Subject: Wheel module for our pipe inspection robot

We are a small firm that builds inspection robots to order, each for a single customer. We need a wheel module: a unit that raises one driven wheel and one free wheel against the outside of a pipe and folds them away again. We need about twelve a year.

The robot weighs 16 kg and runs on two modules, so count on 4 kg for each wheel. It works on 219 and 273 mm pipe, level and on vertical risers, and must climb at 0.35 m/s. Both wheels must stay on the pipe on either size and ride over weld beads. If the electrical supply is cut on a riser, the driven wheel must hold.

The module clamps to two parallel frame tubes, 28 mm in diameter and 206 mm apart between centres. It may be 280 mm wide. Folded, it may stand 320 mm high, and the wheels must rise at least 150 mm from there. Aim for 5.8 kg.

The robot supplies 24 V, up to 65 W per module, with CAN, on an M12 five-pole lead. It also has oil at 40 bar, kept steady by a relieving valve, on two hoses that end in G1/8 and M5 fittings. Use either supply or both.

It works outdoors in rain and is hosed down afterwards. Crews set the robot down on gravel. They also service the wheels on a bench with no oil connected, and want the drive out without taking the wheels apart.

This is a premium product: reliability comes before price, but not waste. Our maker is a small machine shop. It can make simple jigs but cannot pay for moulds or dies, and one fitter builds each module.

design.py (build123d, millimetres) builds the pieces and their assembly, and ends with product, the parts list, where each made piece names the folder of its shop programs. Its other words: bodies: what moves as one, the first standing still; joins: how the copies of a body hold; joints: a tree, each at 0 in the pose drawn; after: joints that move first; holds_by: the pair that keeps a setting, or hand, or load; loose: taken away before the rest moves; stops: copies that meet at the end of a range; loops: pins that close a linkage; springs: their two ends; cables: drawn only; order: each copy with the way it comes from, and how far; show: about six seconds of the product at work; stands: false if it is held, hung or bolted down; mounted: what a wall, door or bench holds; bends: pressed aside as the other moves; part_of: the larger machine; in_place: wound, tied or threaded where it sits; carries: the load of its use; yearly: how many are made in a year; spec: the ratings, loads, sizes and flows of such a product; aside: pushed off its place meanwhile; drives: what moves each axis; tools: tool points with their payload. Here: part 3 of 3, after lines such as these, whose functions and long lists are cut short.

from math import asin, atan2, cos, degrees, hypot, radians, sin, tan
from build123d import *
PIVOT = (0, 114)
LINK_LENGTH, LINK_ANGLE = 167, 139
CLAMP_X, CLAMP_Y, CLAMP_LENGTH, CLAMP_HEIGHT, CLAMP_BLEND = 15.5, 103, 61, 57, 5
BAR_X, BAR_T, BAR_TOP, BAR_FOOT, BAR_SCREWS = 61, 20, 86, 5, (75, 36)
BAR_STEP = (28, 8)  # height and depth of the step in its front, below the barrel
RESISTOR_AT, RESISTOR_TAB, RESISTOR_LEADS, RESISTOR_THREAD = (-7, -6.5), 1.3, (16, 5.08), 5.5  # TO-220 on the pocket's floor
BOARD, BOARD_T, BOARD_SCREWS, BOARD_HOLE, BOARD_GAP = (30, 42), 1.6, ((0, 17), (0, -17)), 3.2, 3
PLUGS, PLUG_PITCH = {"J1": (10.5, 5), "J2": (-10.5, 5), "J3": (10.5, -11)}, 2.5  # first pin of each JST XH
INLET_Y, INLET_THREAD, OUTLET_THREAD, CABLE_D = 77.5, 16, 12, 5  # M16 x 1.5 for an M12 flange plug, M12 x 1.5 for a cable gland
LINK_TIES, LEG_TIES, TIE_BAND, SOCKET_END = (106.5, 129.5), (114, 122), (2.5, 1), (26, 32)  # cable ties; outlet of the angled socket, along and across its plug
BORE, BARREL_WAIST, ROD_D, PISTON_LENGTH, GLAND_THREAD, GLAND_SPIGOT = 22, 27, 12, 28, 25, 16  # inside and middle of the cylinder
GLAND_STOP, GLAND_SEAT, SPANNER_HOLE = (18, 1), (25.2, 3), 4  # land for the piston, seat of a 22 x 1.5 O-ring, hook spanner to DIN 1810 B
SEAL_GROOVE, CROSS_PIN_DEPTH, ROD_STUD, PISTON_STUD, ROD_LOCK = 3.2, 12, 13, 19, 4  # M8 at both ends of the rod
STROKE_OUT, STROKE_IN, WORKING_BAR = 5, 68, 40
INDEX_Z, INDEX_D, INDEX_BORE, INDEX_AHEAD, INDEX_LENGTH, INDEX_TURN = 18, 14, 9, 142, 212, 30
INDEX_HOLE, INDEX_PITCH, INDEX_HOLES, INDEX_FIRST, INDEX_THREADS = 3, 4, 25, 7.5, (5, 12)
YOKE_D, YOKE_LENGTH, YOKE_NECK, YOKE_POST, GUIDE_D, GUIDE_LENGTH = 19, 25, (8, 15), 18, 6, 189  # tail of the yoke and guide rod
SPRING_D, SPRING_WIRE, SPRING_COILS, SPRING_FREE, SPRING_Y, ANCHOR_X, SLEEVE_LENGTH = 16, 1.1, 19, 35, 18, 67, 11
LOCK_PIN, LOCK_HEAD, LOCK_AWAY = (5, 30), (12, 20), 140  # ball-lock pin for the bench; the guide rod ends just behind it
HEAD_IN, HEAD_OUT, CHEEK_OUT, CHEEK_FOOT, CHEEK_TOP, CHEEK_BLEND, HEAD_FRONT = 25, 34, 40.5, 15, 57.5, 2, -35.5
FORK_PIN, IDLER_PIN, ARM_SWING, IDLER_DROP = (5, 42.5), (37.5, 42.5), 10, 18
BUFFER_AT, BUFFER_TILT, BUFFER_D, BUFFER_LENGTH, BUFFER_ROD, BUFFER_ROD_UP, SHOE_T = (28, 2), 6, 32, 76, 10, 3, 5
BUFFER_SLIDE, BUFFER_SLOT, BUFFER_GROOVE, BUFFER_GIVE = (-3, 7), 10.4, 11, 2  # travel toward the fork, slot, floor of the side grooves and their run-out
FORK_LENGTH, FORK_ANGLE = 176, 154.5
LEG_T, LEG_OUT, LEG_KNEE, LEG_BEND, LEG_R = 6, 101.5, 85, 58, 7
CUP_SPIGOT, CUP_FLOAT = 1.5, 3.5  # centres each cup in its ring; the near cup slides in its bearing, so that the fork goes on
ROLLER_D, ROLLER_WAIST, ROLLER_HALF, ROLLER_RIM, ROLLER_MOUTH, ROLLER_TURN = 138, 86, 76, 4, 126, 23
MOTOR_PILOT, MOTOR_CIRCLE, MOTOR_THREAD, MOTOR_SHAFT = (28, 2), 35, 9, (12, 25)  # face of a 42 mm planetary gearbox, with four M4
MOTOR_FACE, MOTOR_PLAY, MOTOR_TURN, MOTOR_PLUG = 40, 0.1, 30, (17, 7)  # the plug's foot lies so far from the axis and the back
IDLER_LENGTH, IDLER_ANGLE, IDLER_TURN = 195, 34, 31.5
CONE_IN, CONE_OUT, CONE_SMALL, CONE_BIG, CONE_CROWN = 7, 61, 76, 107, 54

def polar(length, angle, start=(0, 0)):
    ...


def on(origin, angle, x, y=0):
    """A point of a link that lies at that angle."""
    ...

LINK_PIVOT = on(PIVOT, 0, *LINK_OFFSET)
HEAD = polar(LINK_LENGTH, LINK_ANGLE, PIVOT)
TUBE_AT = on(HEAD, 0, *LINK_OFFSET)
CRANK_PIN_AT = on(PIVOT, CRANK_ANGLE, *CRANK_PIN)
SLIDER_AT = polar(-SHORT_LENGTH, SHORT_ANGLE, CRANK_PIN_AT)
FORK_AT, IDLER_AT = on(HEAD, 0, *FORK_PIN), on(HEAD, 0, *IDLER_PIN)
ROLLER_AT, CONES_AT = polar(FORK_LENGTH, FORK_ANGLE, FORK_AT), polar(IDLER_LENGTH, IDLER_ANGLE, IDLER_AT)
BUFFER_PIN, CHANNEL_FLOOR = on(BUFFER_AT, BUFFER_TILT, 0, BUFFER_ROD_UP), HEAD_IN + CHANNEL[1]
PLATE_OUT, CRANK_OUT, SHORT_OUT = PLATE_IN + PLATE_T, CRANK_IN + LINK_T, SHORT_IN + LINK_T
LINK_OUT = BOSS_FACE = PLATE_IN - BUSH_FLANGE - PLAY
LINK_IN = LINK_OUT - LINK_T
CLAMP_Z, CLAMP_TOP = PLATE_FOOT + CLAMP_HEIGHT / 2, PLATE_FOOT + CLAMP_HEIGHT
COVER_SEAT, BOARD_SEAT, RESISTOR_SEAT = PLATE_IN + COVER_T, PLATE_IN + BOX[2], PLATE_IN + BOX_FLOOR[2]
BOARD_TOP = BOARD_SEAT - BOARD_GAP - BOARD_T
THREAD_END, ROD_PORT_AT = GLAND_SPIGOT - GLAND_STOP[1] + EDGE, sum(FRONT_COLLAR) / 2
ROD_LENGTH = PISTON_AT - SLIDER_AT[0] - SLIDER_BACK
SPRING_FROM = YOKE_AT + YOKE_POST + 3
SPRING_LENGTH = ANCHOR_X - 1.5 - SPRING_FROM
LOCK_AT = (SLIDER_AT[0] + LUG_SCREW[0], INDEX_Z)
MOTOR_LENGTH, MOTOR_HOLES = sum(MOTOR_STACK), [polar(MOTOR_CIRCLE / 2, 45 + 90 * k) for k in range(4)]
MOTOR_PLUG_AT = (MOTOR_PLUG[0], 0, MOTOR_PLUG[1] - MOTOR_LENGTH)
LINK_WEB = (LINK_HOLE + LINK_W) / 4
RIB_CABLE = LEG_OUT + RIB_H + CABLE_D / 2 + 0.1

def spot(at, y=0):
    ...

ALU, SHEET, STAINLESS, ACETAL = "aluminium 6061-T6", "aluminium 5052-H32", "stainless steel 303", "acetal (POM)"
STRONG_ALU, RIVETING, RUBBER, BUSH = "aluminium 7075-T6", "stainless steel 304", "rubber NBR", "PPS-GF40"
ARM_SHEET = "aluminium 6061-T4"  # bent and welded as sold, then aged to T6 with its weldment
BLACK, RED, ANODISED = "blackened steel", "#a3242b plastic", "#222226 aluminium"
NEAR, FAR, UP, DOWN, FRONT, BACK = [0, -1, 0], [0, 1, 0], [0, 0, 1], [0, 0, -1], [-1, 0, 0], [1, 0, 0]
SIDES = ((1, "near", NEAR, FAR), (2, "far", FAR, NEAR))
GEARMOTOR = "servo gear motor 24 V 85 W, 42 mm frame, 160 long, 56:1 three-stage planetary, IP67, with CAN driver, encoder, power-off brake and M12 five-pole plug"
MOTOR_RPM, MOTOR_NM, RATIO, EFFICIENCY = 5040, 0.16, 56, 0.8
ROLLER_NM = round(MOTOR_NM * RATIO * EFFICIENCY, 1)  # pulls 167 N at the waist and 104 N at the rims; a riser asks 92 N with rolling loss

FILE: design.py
WHEEL_KG = 4  # a robot of 16 kg on two modules
WHEEL_NEWTONS = 250  # what the cylinder presses each wheel on with, against its friction and the weight
ROLLER_NEWTONS, CONE_NEWTONS = 360, 300  # the most that its bore allows: 590 to 650 N on the head over the stroke, 55 % of it on the roller
LIFT_NM = 2 * WHEEL_NEWTONS * LINK_LENGTH / 1000  # at the links' pivot, when they lie level
LIFT_NEWTONS = round(WORKING_BAR * 0.0785 * BORE**2, -1)  # outward; the rod's side draws in with 1070 N


def named(piece, *numbers):
    return [f"{piece}-{n}" for n in numbers or (1,)]


def every(*pieces):
    return [f"{piece}-1" for piece in pieces]


def run_of(piece, count, side=1):
    return named(piece, *range((side - 1) * count + 1, side * count + 1))


def thread(male, d, pitch, z0, z1, at=(0, 0)):
    return {"male": male, "d": d, "pitch": pitch, "from": [*at, z0], "to": [*at, z1]}


def made(material, *pieces, finish=None, **more):
    return {p: {"folder": p.lower().replace(" ", "_"), "material": material, "finish": finish or material, **more} for p in pieces}


def bought(name, *pieces, **more):
    return {p: {"bought": name, **more} for p in pieces}


def put(copies, way=None, travel=30):
    return {"put": copies.split(", ") if isinstance(copies, str) else copies, **({"from": way, "travel": travel} if way else {})}


def group(name, *steps):
    return {"group": name, "steps": list(steps)}


def toward(angle):
    return spot(polar(1, angle))


def hinge(name, on_body, moves, at, y=0, **more):
    return {"name": name, "type": "hinge", "on": on_body, "moves": moves, "at": spot(at, y), "axis": NEAR, **more}


def lead(d, finish, *points):
    return {"d": d, "finish": finish, "through": [list(p) for p in points]}


def on_fork(x, y, across, way):
    return "fork", spot(on(FORK_AT, FORK_ANGLE, x, y), across), spot(on((0, 0), FORK_ANGLE, way[0], way[1]), way[2])


def round_motor(x, y, heading):
    """From the foot of the gearmotor's plug, which points along x."""
    foot, _, z = MOTOR_PLUG_AT
    return on_fork(*on((FORK_LENGTH, 0), MOTOR_TURN, foot + x, y), -MOTOR_FACE - z, (*polar(1, MOTOR_TURN + heading), 0))


def cores(plug, way):
    """Five single cores from an end wall of the far clamp's pocket, round the board's edge and down into their plug."""
    (x, first), wall, turn, over = PLUGS[plug], CLAMP_LENGTH / 2 - 8, 4, BOARD_TOP - 8
    edge, leads = way * (wall - turn), []
    for k, colour in enumerate(("red", "black", "white", "blue", "grey")):
        y = first - k * PLUG_PITCH
        points = [(way * wall, INLET_Y, y / 2, [-way, 0, 0]), (edge, INLET_Y - turn, y / 2, NEAR), (edge, over, y, NEAR),
                  ((edge + x) / 2, over - turn, y, [-way, 0, 0]), (x, over, y, FAR), (x, BOARD_TOP - 3, y, FAR)]
        leads.append(lead(1.2, f"{colour} plastic", *[("base", [CLAMP_X + u, across, CLAMP_Z + v], to) for u, across, v, to in points]))
    return leads


def resistor_leads():
    """From the brake resistor under the board, round the board's edge and down into J3."""
    (x, first), (end, pitch), turn, over = PLUGS["J3"], RESISTOR_LEADS, 4, BOARD_TOP - 8
    edge, level, leads = BOARD[0] / 2 + 3.5, RESISTOR_SEAT - 2.5, []
    for k, side in enumerate((1, -1)):
        y = first - k * PLUG_PITCH
        points = [(RESISTOR_AT[0] + end, level, RESISTOR_AT[1] + side * pitch / 2, BACK), (edge, level - turn, y + 2.5, NEAR), (edge, over, y, NEAR),
                  ((edge + x) / 2, over - turn, y, FRONT), (x, over, y, FAR), (x, BOARD_TOP - 3, y, FAR)]
        leads.append(lead(1.2, "yellow plastic", *[("base", [CLAMP_X + u, across, CLAMP_Z + v], to) for u, across, v, to in points]))
    return leads


def on_outer_link(x, y, across):
    return "far outer link", spot(on(LINK_PIVOT, LINK_ANGLE, x, y), across), toward(LINK_ANGLE)


product = {
    "name": "Pipe inspection robot wheel module",
    "yearly": 12,
    "part_of": "pipe inspection robot",
    "stands": False,
    "mounted": ["Side plate near-1", "Side plate far-1"],
    "pieces": {
        **made(ALU, "Rear bar", "Side plate near", "Side plate far", "Clamp cap", "Cross piece", "Short link", "Outer link", "Inner link near",
               "Inner link far", "Tie bar", "Head side near", "Head side far", "Cross tube", "Buffer rod", "Pivot sleeve", "Shoe", "Fork fin", "Idler fin",
               "Fork root", "Fork rib", "Cup near", "Cup far", "Star hub", "Star plate", "Motor tube", "Cross plate", "Idler hub", "Idler axle",
               "Arm spacer", "Bearing spacer", "Axle washer", "Pivot boss"),
        **made(SHEET, "Shield", "Board cover"),
        **made(ARM_SHEET, "Fork leg", "Idler strip near", "Idler strip far"),
        **made(STAINLESS, "Cross pin", "Spring sleeve", "Crank pin", "Pivot pin", "Shoulder bolt", "Head pin", "Arm pin"),
        **made(STRONG_ALU, "Coupling hub", finish=ANODISED),
        **made(RIVETING, "Head stub", set=True),
        **made(STAINLESS, "Guide rod", threads=[thread(True, GUIDE_D, 1, BAR_STEP[1], BAR_T)]),
        **made(STAINLESS, "Piston rod", threads=[thread(True, 8, 1.25, -2.5, -ROD_STUD), thread(True, 8, 1.25, ROD_LENGTH + 2.5, ROD_LENGTH + PISTON_STUD)]),
        **made(ALU, "Barrel", threads=[thread(False, GLAND_THREAD, 1.5, GLAND_SEAT[1], THREAD_END)]),
        **made("phosphor bronze", "Gland", threads=[thread(True, GLAND_THREAD, 1.5, 3, GLAND_SPIGOT - GLAND_STOP[1])]),
        **made(ACETAL, "Piston", finish="white plastic", threads=[thread(False, 8, 1.25, 0, PISTON_STUD + 2)]),
        **made(ALU, "Drilled rod", threads=[thread(False, 10, 1, INDEX_LENGTH, INDEX_LENGTH - INDEX_THREADS[1])]),
        **made(ALU, "Yoke", threads=[thread(True, 10, 1, -2, -10)]),
        **made(ALU, "Drive disc", "Roller core", "Roller dish", "Lug ring", finish=ANODISED),
        **made(ACETAL, "Buffer guide", "Coupling block", finish="#26262b plastic"),
        **made("TPU", "Roller", finish="#26262b plastic"),  # cast polyurethane, 95 Shore A
        **made("TPU", "Cone", "Buffer", finish=RED),  # cast polyurethane: cones 85 Shore A, buffer 90
        **made("stainless steel 304", "Spring"),
        **bought("ball-lock pin 5 x 25", "Lock pin", finish="stainless steel 304", material=STAINLESS),
        **made("FR4", "Drive board", finish="green plastic"),
        **bought("ISO4762 M5x16", "Clamp screw", finish="stainless steel 304"),
        **bought("ISO7380 M8x25", "Bar screw", finish="stainless steel 304"),
        **bought("hollow dowel 10 m6 x 8, for M8", "Bar dowel", finish="stainless steel 304", material=STAINLESS),
        **bought("ISO7380 M5x10", "Shield screw", finish="stainless steel 304"),
        **bought("ISO4026 M4x4", "Set screw", finish="stainless steel 304"),
        **bought("ISO4026 M3x5", "Rod screw", finish="stainless steel 304"),
        **bought("ISO4762 M4x16", "Sleeve screw", finish="stainless steel 304"),
        **bought("ISO10642 M5x16", "Tie screw", finish="stainless steel 304"),
        **bought("ISO4762 M5x12", "Buffer screw", finish="stainless steel 304"),
        **bought("ISO7380 M4x10", "Motor screw", finish="stainless steel 304"),
        **bought("ISO7380 M4x14", "Ring screw", "Star screw", finish="stainless steel 304"),
        **bought("ISO10642 M3x8", "Disc screw", "Cover screw", finish="stainless steel 304"),
        **bought("ISO7380 M3x10", "Board screw", finish="stainless steel 304"),
        **bought("ISO7380 M3x6", "Resistor screw", finish="stainless steel 304"),
        **bought("ISO7380 M8x16", "Axle screw", finish="stainless steel 304"),
        **bought("ISO7040 M6", "Lock nut", finish="stainless steel 304"),
        **bought("ISO10642 M3x30", "Anchor screw", finish="stainless steel 304"),
        **bought("DIN 471 circlip 10", "Small circlip", finish="stainless steel 304", material="spring steel", flexible=True),  # all circlips: stainless spring steel
        **bought("DIN 471 circlip 12", "Large circlip", finish="stainless steel 304", material="spring steel", flexible=True),
        **bought("DIN 471 circlip 32", "Barrel circlip", finish="stainless steel 304", material="spring steel", flexible=True),
        **bought("snap ring SW 50, for shafts", "Snap ring", finish=BLACK, material="spring steel", flexible=True),
        **bought("flanged plain bush 10 x 12 x 7, self-lubricating, for 75 MPa under water", "Small bush", finish="grey plastic", material=BUSH),
        **bought("flanged plain bush 12 x 14 x 7, self-lubricating, for 75 MPa under water", "Large bush", finish="grey plastic", material=BUSH),
        **bought("stainless double-row angular contact ball bearing 3810-2RS 50 x 65 x 12", "Main bearing inner", "Main bearing outer",
                 finish="stainless steel 304", material="stainless steel 420", grams=36),
        **bought("stainless ball bearing 6801-2RS 12 x 21 x 5", "Idler bearing inner", "Idler bearing outer", finish="stainless steel 304",
                 material="stainless steel 420", grams=3),
        **bought("ORING 17x2.5", "Piston seal", material=RUBBER),
        **bought("ORING 22x1.5", "Gland seal", material=RUBBER),
        **bought("O-ring 55 x 1.5, NBR 70 Shore A", "Cover gasket", finish="black rubber", material=RUBBER),
        **bought("power resistor 27 ohm 35 W, TO-220 with insulated tab, on leads with a JST XH housing", "Brake resistor", finish="black plastic",
                 material="copper", grams=3),
        **bought("ORING 12x2", "Rod seal", material=RUBBER),
        **bought("rod wiper 12 x 18 x 3.5, NBR in a steel case", "Rod wiper", finish="black rubber", material=RUBBER),
        **bought("nylon spacer 3.2 x 6 x 3", "Board spacer", finish="white plastic", material="PA6"),
        # The M12 x 1 nose of the inlet plug takes the robot's own lead.
        **bought("M12 five-pole flange plug 60 V 4 A, IP67, sealed M16 x 1.5 body, with potted leads and JST XH housing", "Inlet plug", finish="zinc steel",
                 material="brass C360", grams=14, threads=[thread(True, INLET_THREAD, 1.5, 0, -8)]),
        **bought("GLAND M12", "Cable gland", finish="grey plastic", material="PA6"),
        **bought("M12 five-pole socket 60 V 4 A, IP67, moulded on its cable", "Cable socket", finish="black plastic", material="PA6", grams=12,
                 threads=[thread(False, 12, 1, 7, 15)]),
        **bought("cable tie 2.5 x 140", "Link tie", "Leg tie", finish="black plastic", material="PA6"),
        **bought(GEARMOTOR, "Gearmotor", finish="black paint", material=ALU, grams=760,
                 threads=[{"male": True, "d": 12, "pitch": 1, "from": [MOTOR_PLUG[0] + 5, *MOTOR_PLUG_AT[1:]], "to": [MOTOR_PLUG[0] + 15, *MOTOR_PLUG_AT[1:]]},
                          *[thread(False, 4, 0.7, 0, -MOTOR_THREAD, at) for at in MOTOR_HOLES]]),
        **bought(GEARMOTOR, "Motor shaft", finish=BLACK, material="steel C45", grams=44),
    },
    "bodies": {
        "base": ["Rear bar-1"],
        "slide": [*every("Cross piece", "Piston rod", "Piston", "Piston seal", "Drilled rod", "Set screw", "Rod screw", "Yoke"), *named("Cross pin", 1, 2),
                  *run_of("Spring sleeve", 4), *run_of("Sleeve screw", 4), *named("Large circlip", 3, 4)],
        **{f"{side} short link": [f"Short link-{k}", *named("Large bush", 2 + k, 4 + k)] for k, side, *_ in SIDES},
        "inner links": [*every("Inner link near", "Inner link far", "Tie bar"), *named("Large circlip", 1, 2, 5, 6),
                        *[c for p in ("Crank pin", "Pivot pin", "Pivot boss", "Head stub", "Tie screw") for c in named(p, 1, 2)]],
        **{f"{side} outer link": [f"Outer link-{k}", *named("Small bush", k, 2 + k), *named("Link tie", 1, 2) * (side == "far")] for k, side, *_ in SIDES},
        "head": [*every("Head side near", "Head side far", "Cross tube", "Head pin", "Buffer rod"), *named("Small bush", 5, 6), *run_of("Small circlip", 6),
                 *[c for p in ("Arm pin", "Buffer guide", "Buffer screw") for c in named(p, 1, 2)]],
        "buffer": ["Buffer-1"],
        "fork": [*every("Fork root", "Fork fin", "Shoe", "Pivot sleeve", "Cup near", "Cup far", "Snap ring", "Motor tube", "Gearmotor", "Cable socket"),
                 *named("Small bush", 7, 8), *run_of("Ring screw", 12), *run_of("Motor screw", 4),
                 *[c for p in ("Fork leg", "Fork rib", "Main bearing inner", "Leg tie") for c in named(p, 1, 2)]],
        "roller": [*every("Roller", "Roller core", "Drive disc", "Coupling block", "Coupling hub", "Motor shaft"), "Set screw-2",
                   *run_of("Star screw", 12), *run_of("Disc screw", 6),
                   *[c for p in ("Roller dish", "Lug ring", "Star hub", "Star plate", "Main bearing outer") for c in named(p, 1, 2)]],
        "idler arm": [*every("Idler strip near", "Idler strip far", "Cross plate", "Idler fin", "Idler axle"), "Shoe-2", "Pivot sleeve-2", *named("Small bush", 9, 10),
                      *run_of("Idler bearing inner", 4), *[c for p in ("Arm spacer", "Bearing spacer", "Axle washer", "Axle screw") for c in named(p, 1, 2)]],
        **{f"{side} cone": [f"Idler hub-{k}", f"Cone-{k}", *named("Idler bearing outer", k, 2 + k)] for k, side, *_ in SIDES},
        "lock pin": ["Lock pin-1"],
    },
    "joins": [
        # TIG welds, with 4043 filler. Fork and idler arm are then aged whole, 8 hours at 175 C, before they are reamed and bored.
        *[[a, b, "weld"] for k, side, *_ in SIDES for a, b in (
            (f"Head side {side}-1", "Cross tube-1"), (f"Fork leg-{k}", "Fork root-1"), (f"Fork rib-{k}", f"Fork leg-{k}"), (f"Fork rib-{k}", "Fork root-1"),
            (f"Idler strip {side}-1", "Cross plate-1"), (f"Idler strip {side}-1", "Pivot sleeve-2"))],
        *[[a, b, "weld"] for a, b in (("Pivot sleeve-1", "Fork root-1"), ("Fork fin-1", "Fork root-1"), ("Shoe-1", "Fork fin-1"),
                                      ("Fork fin-1", "Pivot sleeve-1"), ("Cross plate-1", "Pivot sleeve-2"), ("Idler strip near-1", "Idler strip far-1"),
                                      ("Idler fin-1", "Cross plate-1"), ("Shoe-2", "Idler fin-1"))],
        *[[a, b, "press"] for k, side, *_ in SIDES for a, b in (
            (f"Cross pin-{k}", "Cross piece-1"),
            *[(f"{pin}-{k}", f"Inner link {side}-1") for pin in ("Crank pin", "Pivot pin")], (f"Pivot boss-{k}", f"Pivot pin-{k}"),
            (f"Small bush-{k}", f"Outer link-{k}"), (f"Small bush-{2 + k}", f"Outer link-{k}"), (f"Small bush-{4 + k}", f"Head side {side}-1"),
            (f"Small bush-{6 + k}", "Pivot sleeve-1"), (f"Small bush-{8 + k}", "Pivot sleeve-2"), (f"Large bush-{k}", f"Side plate {side}-1"),
            (f"Large bush-{2 + k}", f"Short link-{k}"), (f"Large bush-{4 + k}", f"Short link-{k}"),
            (f"Main bearing outer-{k}", f"Star hub-{k}"),
            (f"Idler bearing outer-{k}", f"Idler hub-{k}"), (f"Idler bearing outer-{2 + k}", f"Idler hub-{k}"))],
        *[[a, b, "snap"] for k, *_ in SIDES for a, b in (
            (f"Small circlip-{k}", "Head pin-1"), (f"Small circlip-{2 + k}", "Arm pin-1"), (f"Small circlip-{4 + k}", "Arm pin-2"),
            (f"Large circlip-{k}", f"Pivot pin-{k}"), (f"Large circlip-{2 + k}", f"Cross pin-{k}"), (f"Large circlip-{4 + k}", f"Crank pin-{k}"))],
        *[[f"Head stub-{k}", f"Inner link {side}-1", "stake"] for k, side, *_ in SIDES],
        ["Barrel circlip-1", "Barrel-1", "snap"],
        ["Snap ring-1", "Cup far-1", "snap"],
        ["Rod wiper-1", "Gland-1", "press"],
        *[join for k in (1, 2) for join in ([f"Link tie-{k}", "Outer link-2", "linked"], [f"Leg tie-{k}", "Fork leg-2", "tie"])],
        *[[f"Cone-{k}", f"Idler hub-{k}", "glue"] for k, *_ in SIDES],
        *[["Roller-1", backing, "glue"] for backing in ("Roller core-1", *named("Roller dish", 1, 2))],
        # Retaining compound
        *[[f"{ring}-{k}", "Roller core-1", "glue"] for ring in ("Roller dish", "Lug ring") for k, *_ in SIDES],
    ],
    "joints": [
        # The lock pin is in only while the cylinder has no oil: the guide rod's end stops it. A hand takes it away.
        {"name": "lock pin", "type": "slide", "on": "slide", "moves": "lock pin", "at": spot(LOCK_AT), "axis": NEAR, "range": [0, LOCK_AWAY], "loose": True},
        {"name": "lift", "type": "slide", "on": "base", "moves": "slide", "at": spot(SLIDER_AT), "axis": FRONT, "range": [-STROKE_IN, STROKE_OUT],
         "after": {"lock pin": LOCK_AWAY}},
        hinge("inner links", "base", "inner links", PIVOT),
        hinge("head", "inner links", "head", HEAD),
        *[hinge(f"{side} short link", "slide", f"{side} short link", SLIDER_AT, out[1] * SHORT_OUT) for _, side, out, _ in SIDES],
        *[hinge(f"{side} outer link", "base", f"{side} outer link", LINK_PIVOT, out[1] * LINK_IN) for _, side, out, _ in SIDES],
        # Each arm lies on the buffer by its weight or the pipe's push, and nothing holds it off its upper stop
        # The cones meet the pipe first: they sink 10 degrees, and push the buffer 3.7 along, which raises the roller to the pipe.
        # The buffer, 180 N/mm, is then 7 shorter at full grip; the roller takes 55 % of the load, and each arm has 7 degrees left.
        hinge("fork", "head", "fork", FORK_AT, range=[-ARM_SWING, ARM_SWING], holds_by=["Buffer-1", "Shoe-1"]),
        hinge("idler arm", "head", "idler arm", IDLER_AT, range=[-IDLER_DROP, ARM_SWING], holds_by=["Buffer-1", "Shoe-2"]),
        {"name": "buffer", "type": "slide", "on": "head", "moves": "buffer", "at": spot(on(HEAD, 0, *BUFFER_PIN)), "axis": toward(BUFFER_TILT + 180),
         "range": list(BUFFER_SLIDE), "holds_by": "load"},
        hinge("roller", "fork", "roller", ROLLER_AT),
        *[hinge(f"{side} cone", "idler arm", f"{side} cone", CONES_AT, out[1] * CONE_CROWN / 2) for _, side, out, _ in SIDES],
    ],
    "loops": [
        *[{"between": [f"{side} short link", "inner links"], "at": spot(CRANK_PIN_AT, out[1] * SHORT_OUT), "axis": NEAR} for _, side, out, _ in SIDES],
        *[{"between": [f"{side} outer link", "head"], "at": spot(TUBE_AT, out[1] * LINK_IN), "axis": NEAR} for _, side, out, _ in SIDES],
    ],
    "stops": [
        {"joint": "lift", "at": STROKE_OUT, "between": ["Piston-1", "Gland-1"]},
        {"joint": "lift", "at": -STROKE_IN, "between": ["Piston-1", "Barrel-1"]},
        *[{"joint": "fork", "at": at, "between": ["Fork root-1", "Head side near-1"]} for at in (-ARM_SWING, ARM_SWING)],
        *[{"joint": "idler arm", "at": at, "between": ["Idler strip near-1", "Head side near-1"]} for at in (-IDLER_DROP, ARM_SWING)],
        *[{"joint": "buffer", "at": at, "between": ["Buffer-1", "Buffer rod-1"]} for at in BUFFER_SLIDE],
    ],
    "bends": [["Buffer-1", "Shoe-1"], ["Buffer-1", "Shoe-2"]],
    # The cylinder draws the wheels clear in any position. The springs, 4 N folded and 34 N raised, only keep the play of the links to one side.
    "springs": [{"copy": f"Spring-{k}", "from": ["slide", [SPRING_FROM, out[1] * SPRING_Y, INDEX_Z]],
                 "to": ["base", [SPRING_FROM + SPRING_LENGTH, out[1] * SPRING_Y, INDEX_Z]]} for k, _, out, _ in SIDES],
    "drives": [
        {"joint": "roller", "by": ["Gearmotor-1", "Motor shaft-1"], "rated": ROLLER_NM, "peak": 2 * ROLLER_NM, "speed": 6 * MOTOR_RPM / RATIO, "brake": True},
        {"joint": "lift", "by": ["Barrel-1", "Piston rod-1"], "rated": LIFT_NEWTONS, "peak": LIFT_NEWTONS, "speed": 40},
    ],
    "tools": [{"on": "Roller-1", "at": spot(ROLLER_AT), "payload_kg": WHEEL_KG}, {"on": "Idler axle-1", "at": spot(CONES_AT), "payload_kg": WHEEL_KG}],
    "carries": [{"on": ["Roller-1"], "newtons": ROLLER_NEWTONS}, {"on": ["Cone-1", "Cone-2"], "newtons": CONE_NEWTONS}],
    # The inlet plug brings +24 V, 0 V, CAN high, CAN low and brake release to J1 of the drive board, in the sealed pocket of the far clamp.
    # Main cable, five cores of 0.34 mm2, from J2: +24 V behind the 4 A fuse and the blocking diode D3, 0 V, CAN high, CAN low, and the brake's return.
    # The gland grips it, and it plugs onto the gearmotor. Ties relieve it; between them it hangs free, with a loop at each pivot.
    # Stop: the brake's return passes Q1, which follows brake release, and Q2, which needs 14 V ahead of D3. The motor cannot feed back past D3,
    # so the brake closes whenever the relay, a fuse or a lead opens, even on a descent.
    # What the motor gives back on a descent, 20 W, goes into the brake resistor at J3: a chopper holds the bus at 31 V, and the far clamp takes the heat.
    # Motor and encoder: the gearmotor's own driver, set to draw 2.6 A at most, which is 42 W at the roller; a climb at 0.4 m/s takes 37 W on any pipe.
    # Rated torque is there up to 56 rpm, 0.4 m/s on the rims, and peak torque up to half of that. Brake: 0.2 A to lift, 1.5 W to stay off.
    # The gearmotor's 20 W of loss leave through its tube into the far cup and leg, and through the far bearing into the core and its two open dishes.
    # The cylinder takes oil at its G1/8 port to raise, and at its M5 port to fold. Both hoses are the robot's; the second passes a hole of the rear bar.
    # The robot's relieving valve keeps the pressure steady
    "cables": [
        lead(CABLE_D, "black rubber",
             *[("base", [CLAMP_X - CLAMP_LENGTH / 2 + x, INLET_Y, CLAMP_Z], FRONT) for x in (8, -22)],
             ("base", [-70, INLET_Y - 3, CLAMP_Z + 8], toward(145)), *[on_outer_link(x, -LINK_WEB, LINK_OUT + CABLE_D / 2 + 0.1) for x in LINK_TIES],
             ("head", spot(on(HEAD, 0, -14, 12), CHEEK_OUT + 12), toward(100)), ("head", spot(on(HEAD, 0, -22, 36), CHEEK_OUT + 8), toward(125)),
             on_fork(54, 6.5, 60, (0.53, 0, 0.85)), on_fork(72, 6.5, 88, (0.53, 0, 0.85)),
             on_fork(LEG_KNEE + 5, 5.5, RIB_CABLE - 2, (0.9, -0.15, 0.45)), *[on_fork(x, 0, RIB_CABLE, (1, 0, 0)) for x in LEG_TIES],
             on_fork(FORK_LENGTH - 28, 28, RIB_CABLE, (0.2, 1, 0)), round_motor(8, 55, -15),
             round_motor(*SOCKET_END, -90), round_motor(SOCKET_END[0], SOCKET_END[1] - 8, -90)),
        *cores("J1", 1), *cores("J2", -1), *resistor_leads(),
    ],
    # Threads in metal get medium thread locker; the drive disc, the far hub, the far cup, the motor's face and its tube's flange go on with flange sealant.
    # Screws are tightened to 0.8 (M3), 1.8 (M4), 3.6 (M5) and 15 N m (M8), set screws to half of that, and the board screws, on nylon spacers, to 0.3. The lock nuts get anti-seize paste.
    # The gearmotor goes into its tube with heat paste. The roller is turned by hand until the coupling's block finds its nest.
    # Weldments are welded in jigs, dressed flush at the sleeves and smooth at the cross plate's front toe, and reamed, or bored and faced, in line before the bushes and cups go in.
    "order": [
        group("head", put("Cross tube-1"), put("Head side near-1", UP), put("Head side far-1", UP),
              put("Small bush-5", NEAR), put("Small bush-6", FAR),
              group("buffer", put("Buffer-1"), put("Buffer rod-1", NEAR, 50), put("Buffer guide-1", NEAR), put("Buffer guide-2", FAR)),
              put("@buffer", toward(BUFFER_TILT), 90), put("Buffer screw-1", NEAR), put("Buffer screw-2", FAR),
              group("fork",
                    group("roller", put("Roller core-1"), put("Roller-1", FAR, 150), put("Roller dish-1", NEAR, 60), put("Roller dish-2", FAR, 60),
                          put("Lug ring-1", NEAR), put("Lug ring-2", FAR),
                          *[group(f"{side} hub", put(f"Star hub-{k}"), put(f"Main bearing inner-{k}, Main bearing outer-{k}", out),
                                  put(f"Star plate-{k}", out), put(f"Cup {side}-1", out, 50), *[put("Snap ring-1", NEAR, 10)] * (side == "far"))
                            for k, side, out, _ in SIDES],
                          put("@far hub", FAR), put(run_of("Star screw", 6, 2), FAR, 60),
                          put("Drive disc-1", NEAR), put(run_of("Disc screw", 6), NEAR), put("@near hub", NEAR), put(run_of("Star screw", 6), NEAR, 60)),
                    group("legs", put("Fork root-1"), put("Fork fin-1", toward(FORK_ANGLE + 90)), put("Pivot sleeve-1", NEAR, 65),
                          put("Shoe-1", toward(BUFFER_TILT), 10), put("Fork leg-1", NEAR), put("Fork leg-2", FAR), put("Fork rib-1", NEAR), put("Fork rib-2", FAR),
                          put("Small bush-7", NEAR, 10), put("Small bush-8", FAR, 10)),
                    put("@roller"),
                    {"put": ["@legs"], "path": [[0, CUP_FLOAT / 2, 0], spot(polar(-120, FORK_ANGLE))], "aside": {"Cup near-1": [0, CUP_FLOAT, 0]}},
                    put(run_of("Ring screw", 6, 1), NEAR),
                    group("drive", put("Motor tube-1"), put("Gearmotor-1, Motor shaft-1", FAR, 175), put(run_of("Motor screw", 4), NEAR),
                          put("Coupling hub-1", NEAR), put("Set screw-2", toward(FORK_ANGLE + ROLLER_TURN)), put("Coupling block-1", NEAR)),
                    put("@drive", FAR, 180), put(run_of("Ring screw", 6, 2), FAR)),
              put("@fork", toward(FORK_ANGLE - 10), 90), put("Arm pin-1", NEAR, 90),

              group("idler", put("Idler strip near-1"), put("Idler strip far-1", FAR), put("Pivot sleeve-2", NEAR, 65),
                    put("Cross plate-1", toward(IDLER_ANGLE - 90)), put("Idler fin-1", toward(IDLER_ANGLE - 90)), put("Shoe-2", toward(BUFFER_TILT + 180), 10),
                    put("Small bush-9", NEAR, 10), put("Small bush-10", FAR, 10), put("Idler axle-1", NEAR, 70),
                    *[step for k, side, out, inward in SIDES for step in (
                        group(f"{side} cone", put(f"Idler hub-{k}"), put(f"Cone-{k}", out, 55), put(f"Idler bearing inner-{k}, Idler bearing outer-{k}", inward),
                              put(f"Bearing spacer-{k}", out, 50), put(f"Idler bearing inner-{2 + k}, Idler bearing outer-{2 + k}", out)),
                        put(f"Arm spacer-{k}", out, 60), put(f"@{side} cone", out, 60), put(f"Axle washer-{k}", out), put(f"Axle screw-{k}", out))]),
              put("@idler", toward(IDLER_ANGLE), 70), put("Arm pin-2", NEAR, 90), put("Head pin-1", NEAR, 115),
              put("Small circlip-3, Small circlip-5", NEAR, 10), put("Small circlip-4, Small circlip-6", FAR, 10)),
        put("Rear bar-1"), put("Bar dowel-1, Bar dowel-3", NEAR), put("Bar dowel-2, Bar dowel-4", FAR), put("Guide rod-1", FRONT), put("Yoke-1", FRONT),
        group("cylinder", put("Cross piece-1"), put("Cross pin-1", NEAR), put("Cross pin-2", FAR), put("Piston rod-1", BACK), put("Rod screw-1", UP),
              group("gland", put("Gland-1"), put("Rod seal-1", FRONT), put("Rod wiper-1", FRONT), put("Gland seal-1", BACK)),
              put("@gland", BACK, 60), put("Piston-1", BACK), put("Piston seal-1", BACK), put("Barrel-1", BACK, 70)),
        put("@cylinder", FRONT, 45), put("Barrel circlip-1", BACK), put("Drilled rod-1", FRONT, 90), put("Set screw-1", DOWN),
        *[step for k, _, out, _ in SIDES for step in (put(named("Spring sleeve", k, 2 + k), out), put(named("Sleeve screw", k, 2 + k), out))],
        put("Spring-1, Spring-2", BACK, 120), put("Anchor screw-1, Anchor screw-2", DOWN),
        *[group(f"{side} inner link", put(f"Inner link {side}-1"), put(f"Pivot pin-{k}", inward), put(f"Pivot boss-{k}", out),
                put(f"Head stub-{k}", inward), put(f"Crank pin-{k}", inward),
                group(f"{side} short link", put(f"Short link-{k}"), put(f"Large bush-{2 + k}", inward), put(f"Large bush-{4 + k}", out)),
                put(f"@{side} short link", inward), put(f"Large circlip-{4 + k}", inward, 10)) for k, side, out, inward in SIDES],
        put("@near inner link", NEAR), put("Tie bar-1", FAR), put("Tie screw-1", NEAR), put("@head", FAR, 15), put("@far inner link", FAR), put("Tie screw-2", FAR),
        *[step for k, side, out, inward in SIDES for step in (
            put(f"Large circlip-{2 + k}", out, 10),
            group(f"{side} outer link", put(f"Outer link-{k}"), put(f"Small bush-{k}", out), put(f"Small bush-{2 + k}", inward), put(f"Shoulder bolt-{k}", inward)),
            put(f"@{side} outer link", out), put(f"Small circlip-{k}", out, 10),
            group(f"{side} side", put(f"Side plate {side}-1"), put(f"Large bush-{k}", inward), *[
                put("Inlet plug-1", BACK), put("Cable gland-1", FRONT), put("Brake resistor-1", NEAR), put("Resistor screw-1", NEAR),
                put(run_of("Board spacer", 2), NEAR), put("Drive board-1", NEAR),
                put(run_of("Board screw", 2), NEAR), put("Cover gasket-1", NEAR), put("Board cover-1", NEAR), put(run_of("Cover screw", 4), NEAR)] * (side == "far")),
            put(f"@{side} side", out), put(named("Bar screw", k, 2 + k), out), put(f"Lock nut-{k}", out), put(f"Large circlip-{k}", out, 10),
            put(f"Clamp cap-{k}", out), put(run_of("Clamp screw", 6, k), out))],
        put("Shield-1", DOWN), put(run_of("Shield screw", 4), DOWN), put("Cable socket-1", toward(FORK_ANGLE + MOTOR_TURN)),
        {"put": [*named("Link tie", 1, 2), *named("Leg tie", 1, 2)], "in_place": "tied"}, put("Lock pin-1", NEAR, 60),
    ],
    "show": [
        *[{"move": {"fork": fork_at, "idler arm": idler_at, "buffer": buffer_at, "roller": 180 * k, "near cone": 190 * k, "far cone": 190 * k}, "seconds": 0.6, "steady": True}
          for k, (fork_at, idler_at, buffer_at) in enumerate(((-1, -10, 3.7), (4, -4.5, 0), (-5, -14.5, 7), (0, 0, 0)), 1)],
        {"move": {"lock pin": LOCK_AWAY}, "seconds": 0.5},
        {"move": {"lift": -STROKE_IN}, "seconds": 1.7},
        {"move": {"lift": 0}, "seconds": 1.7},
        {"move": {"lock pin": 0}, "seconds": 0.5},
    ],
    "spec": {
        "grams": 5800, "volts": 24, "watts": 65,
        "mates": [["Barrel-1", "G1/8"], ["Barrel-1", "M5"]],
        "loads": [{"in": "Barrel-1", "bar": WORKING_BAR}, {"joint": "roller", "newton_metres": ROLLER_NM}],
        "work": [{"drive": "lift", "by": "fluid", "out": "inner links", "travel": 60, "newtons": 1000 * LIFT_NM, "rated": LIFT_NEWTONS}],
    },
}
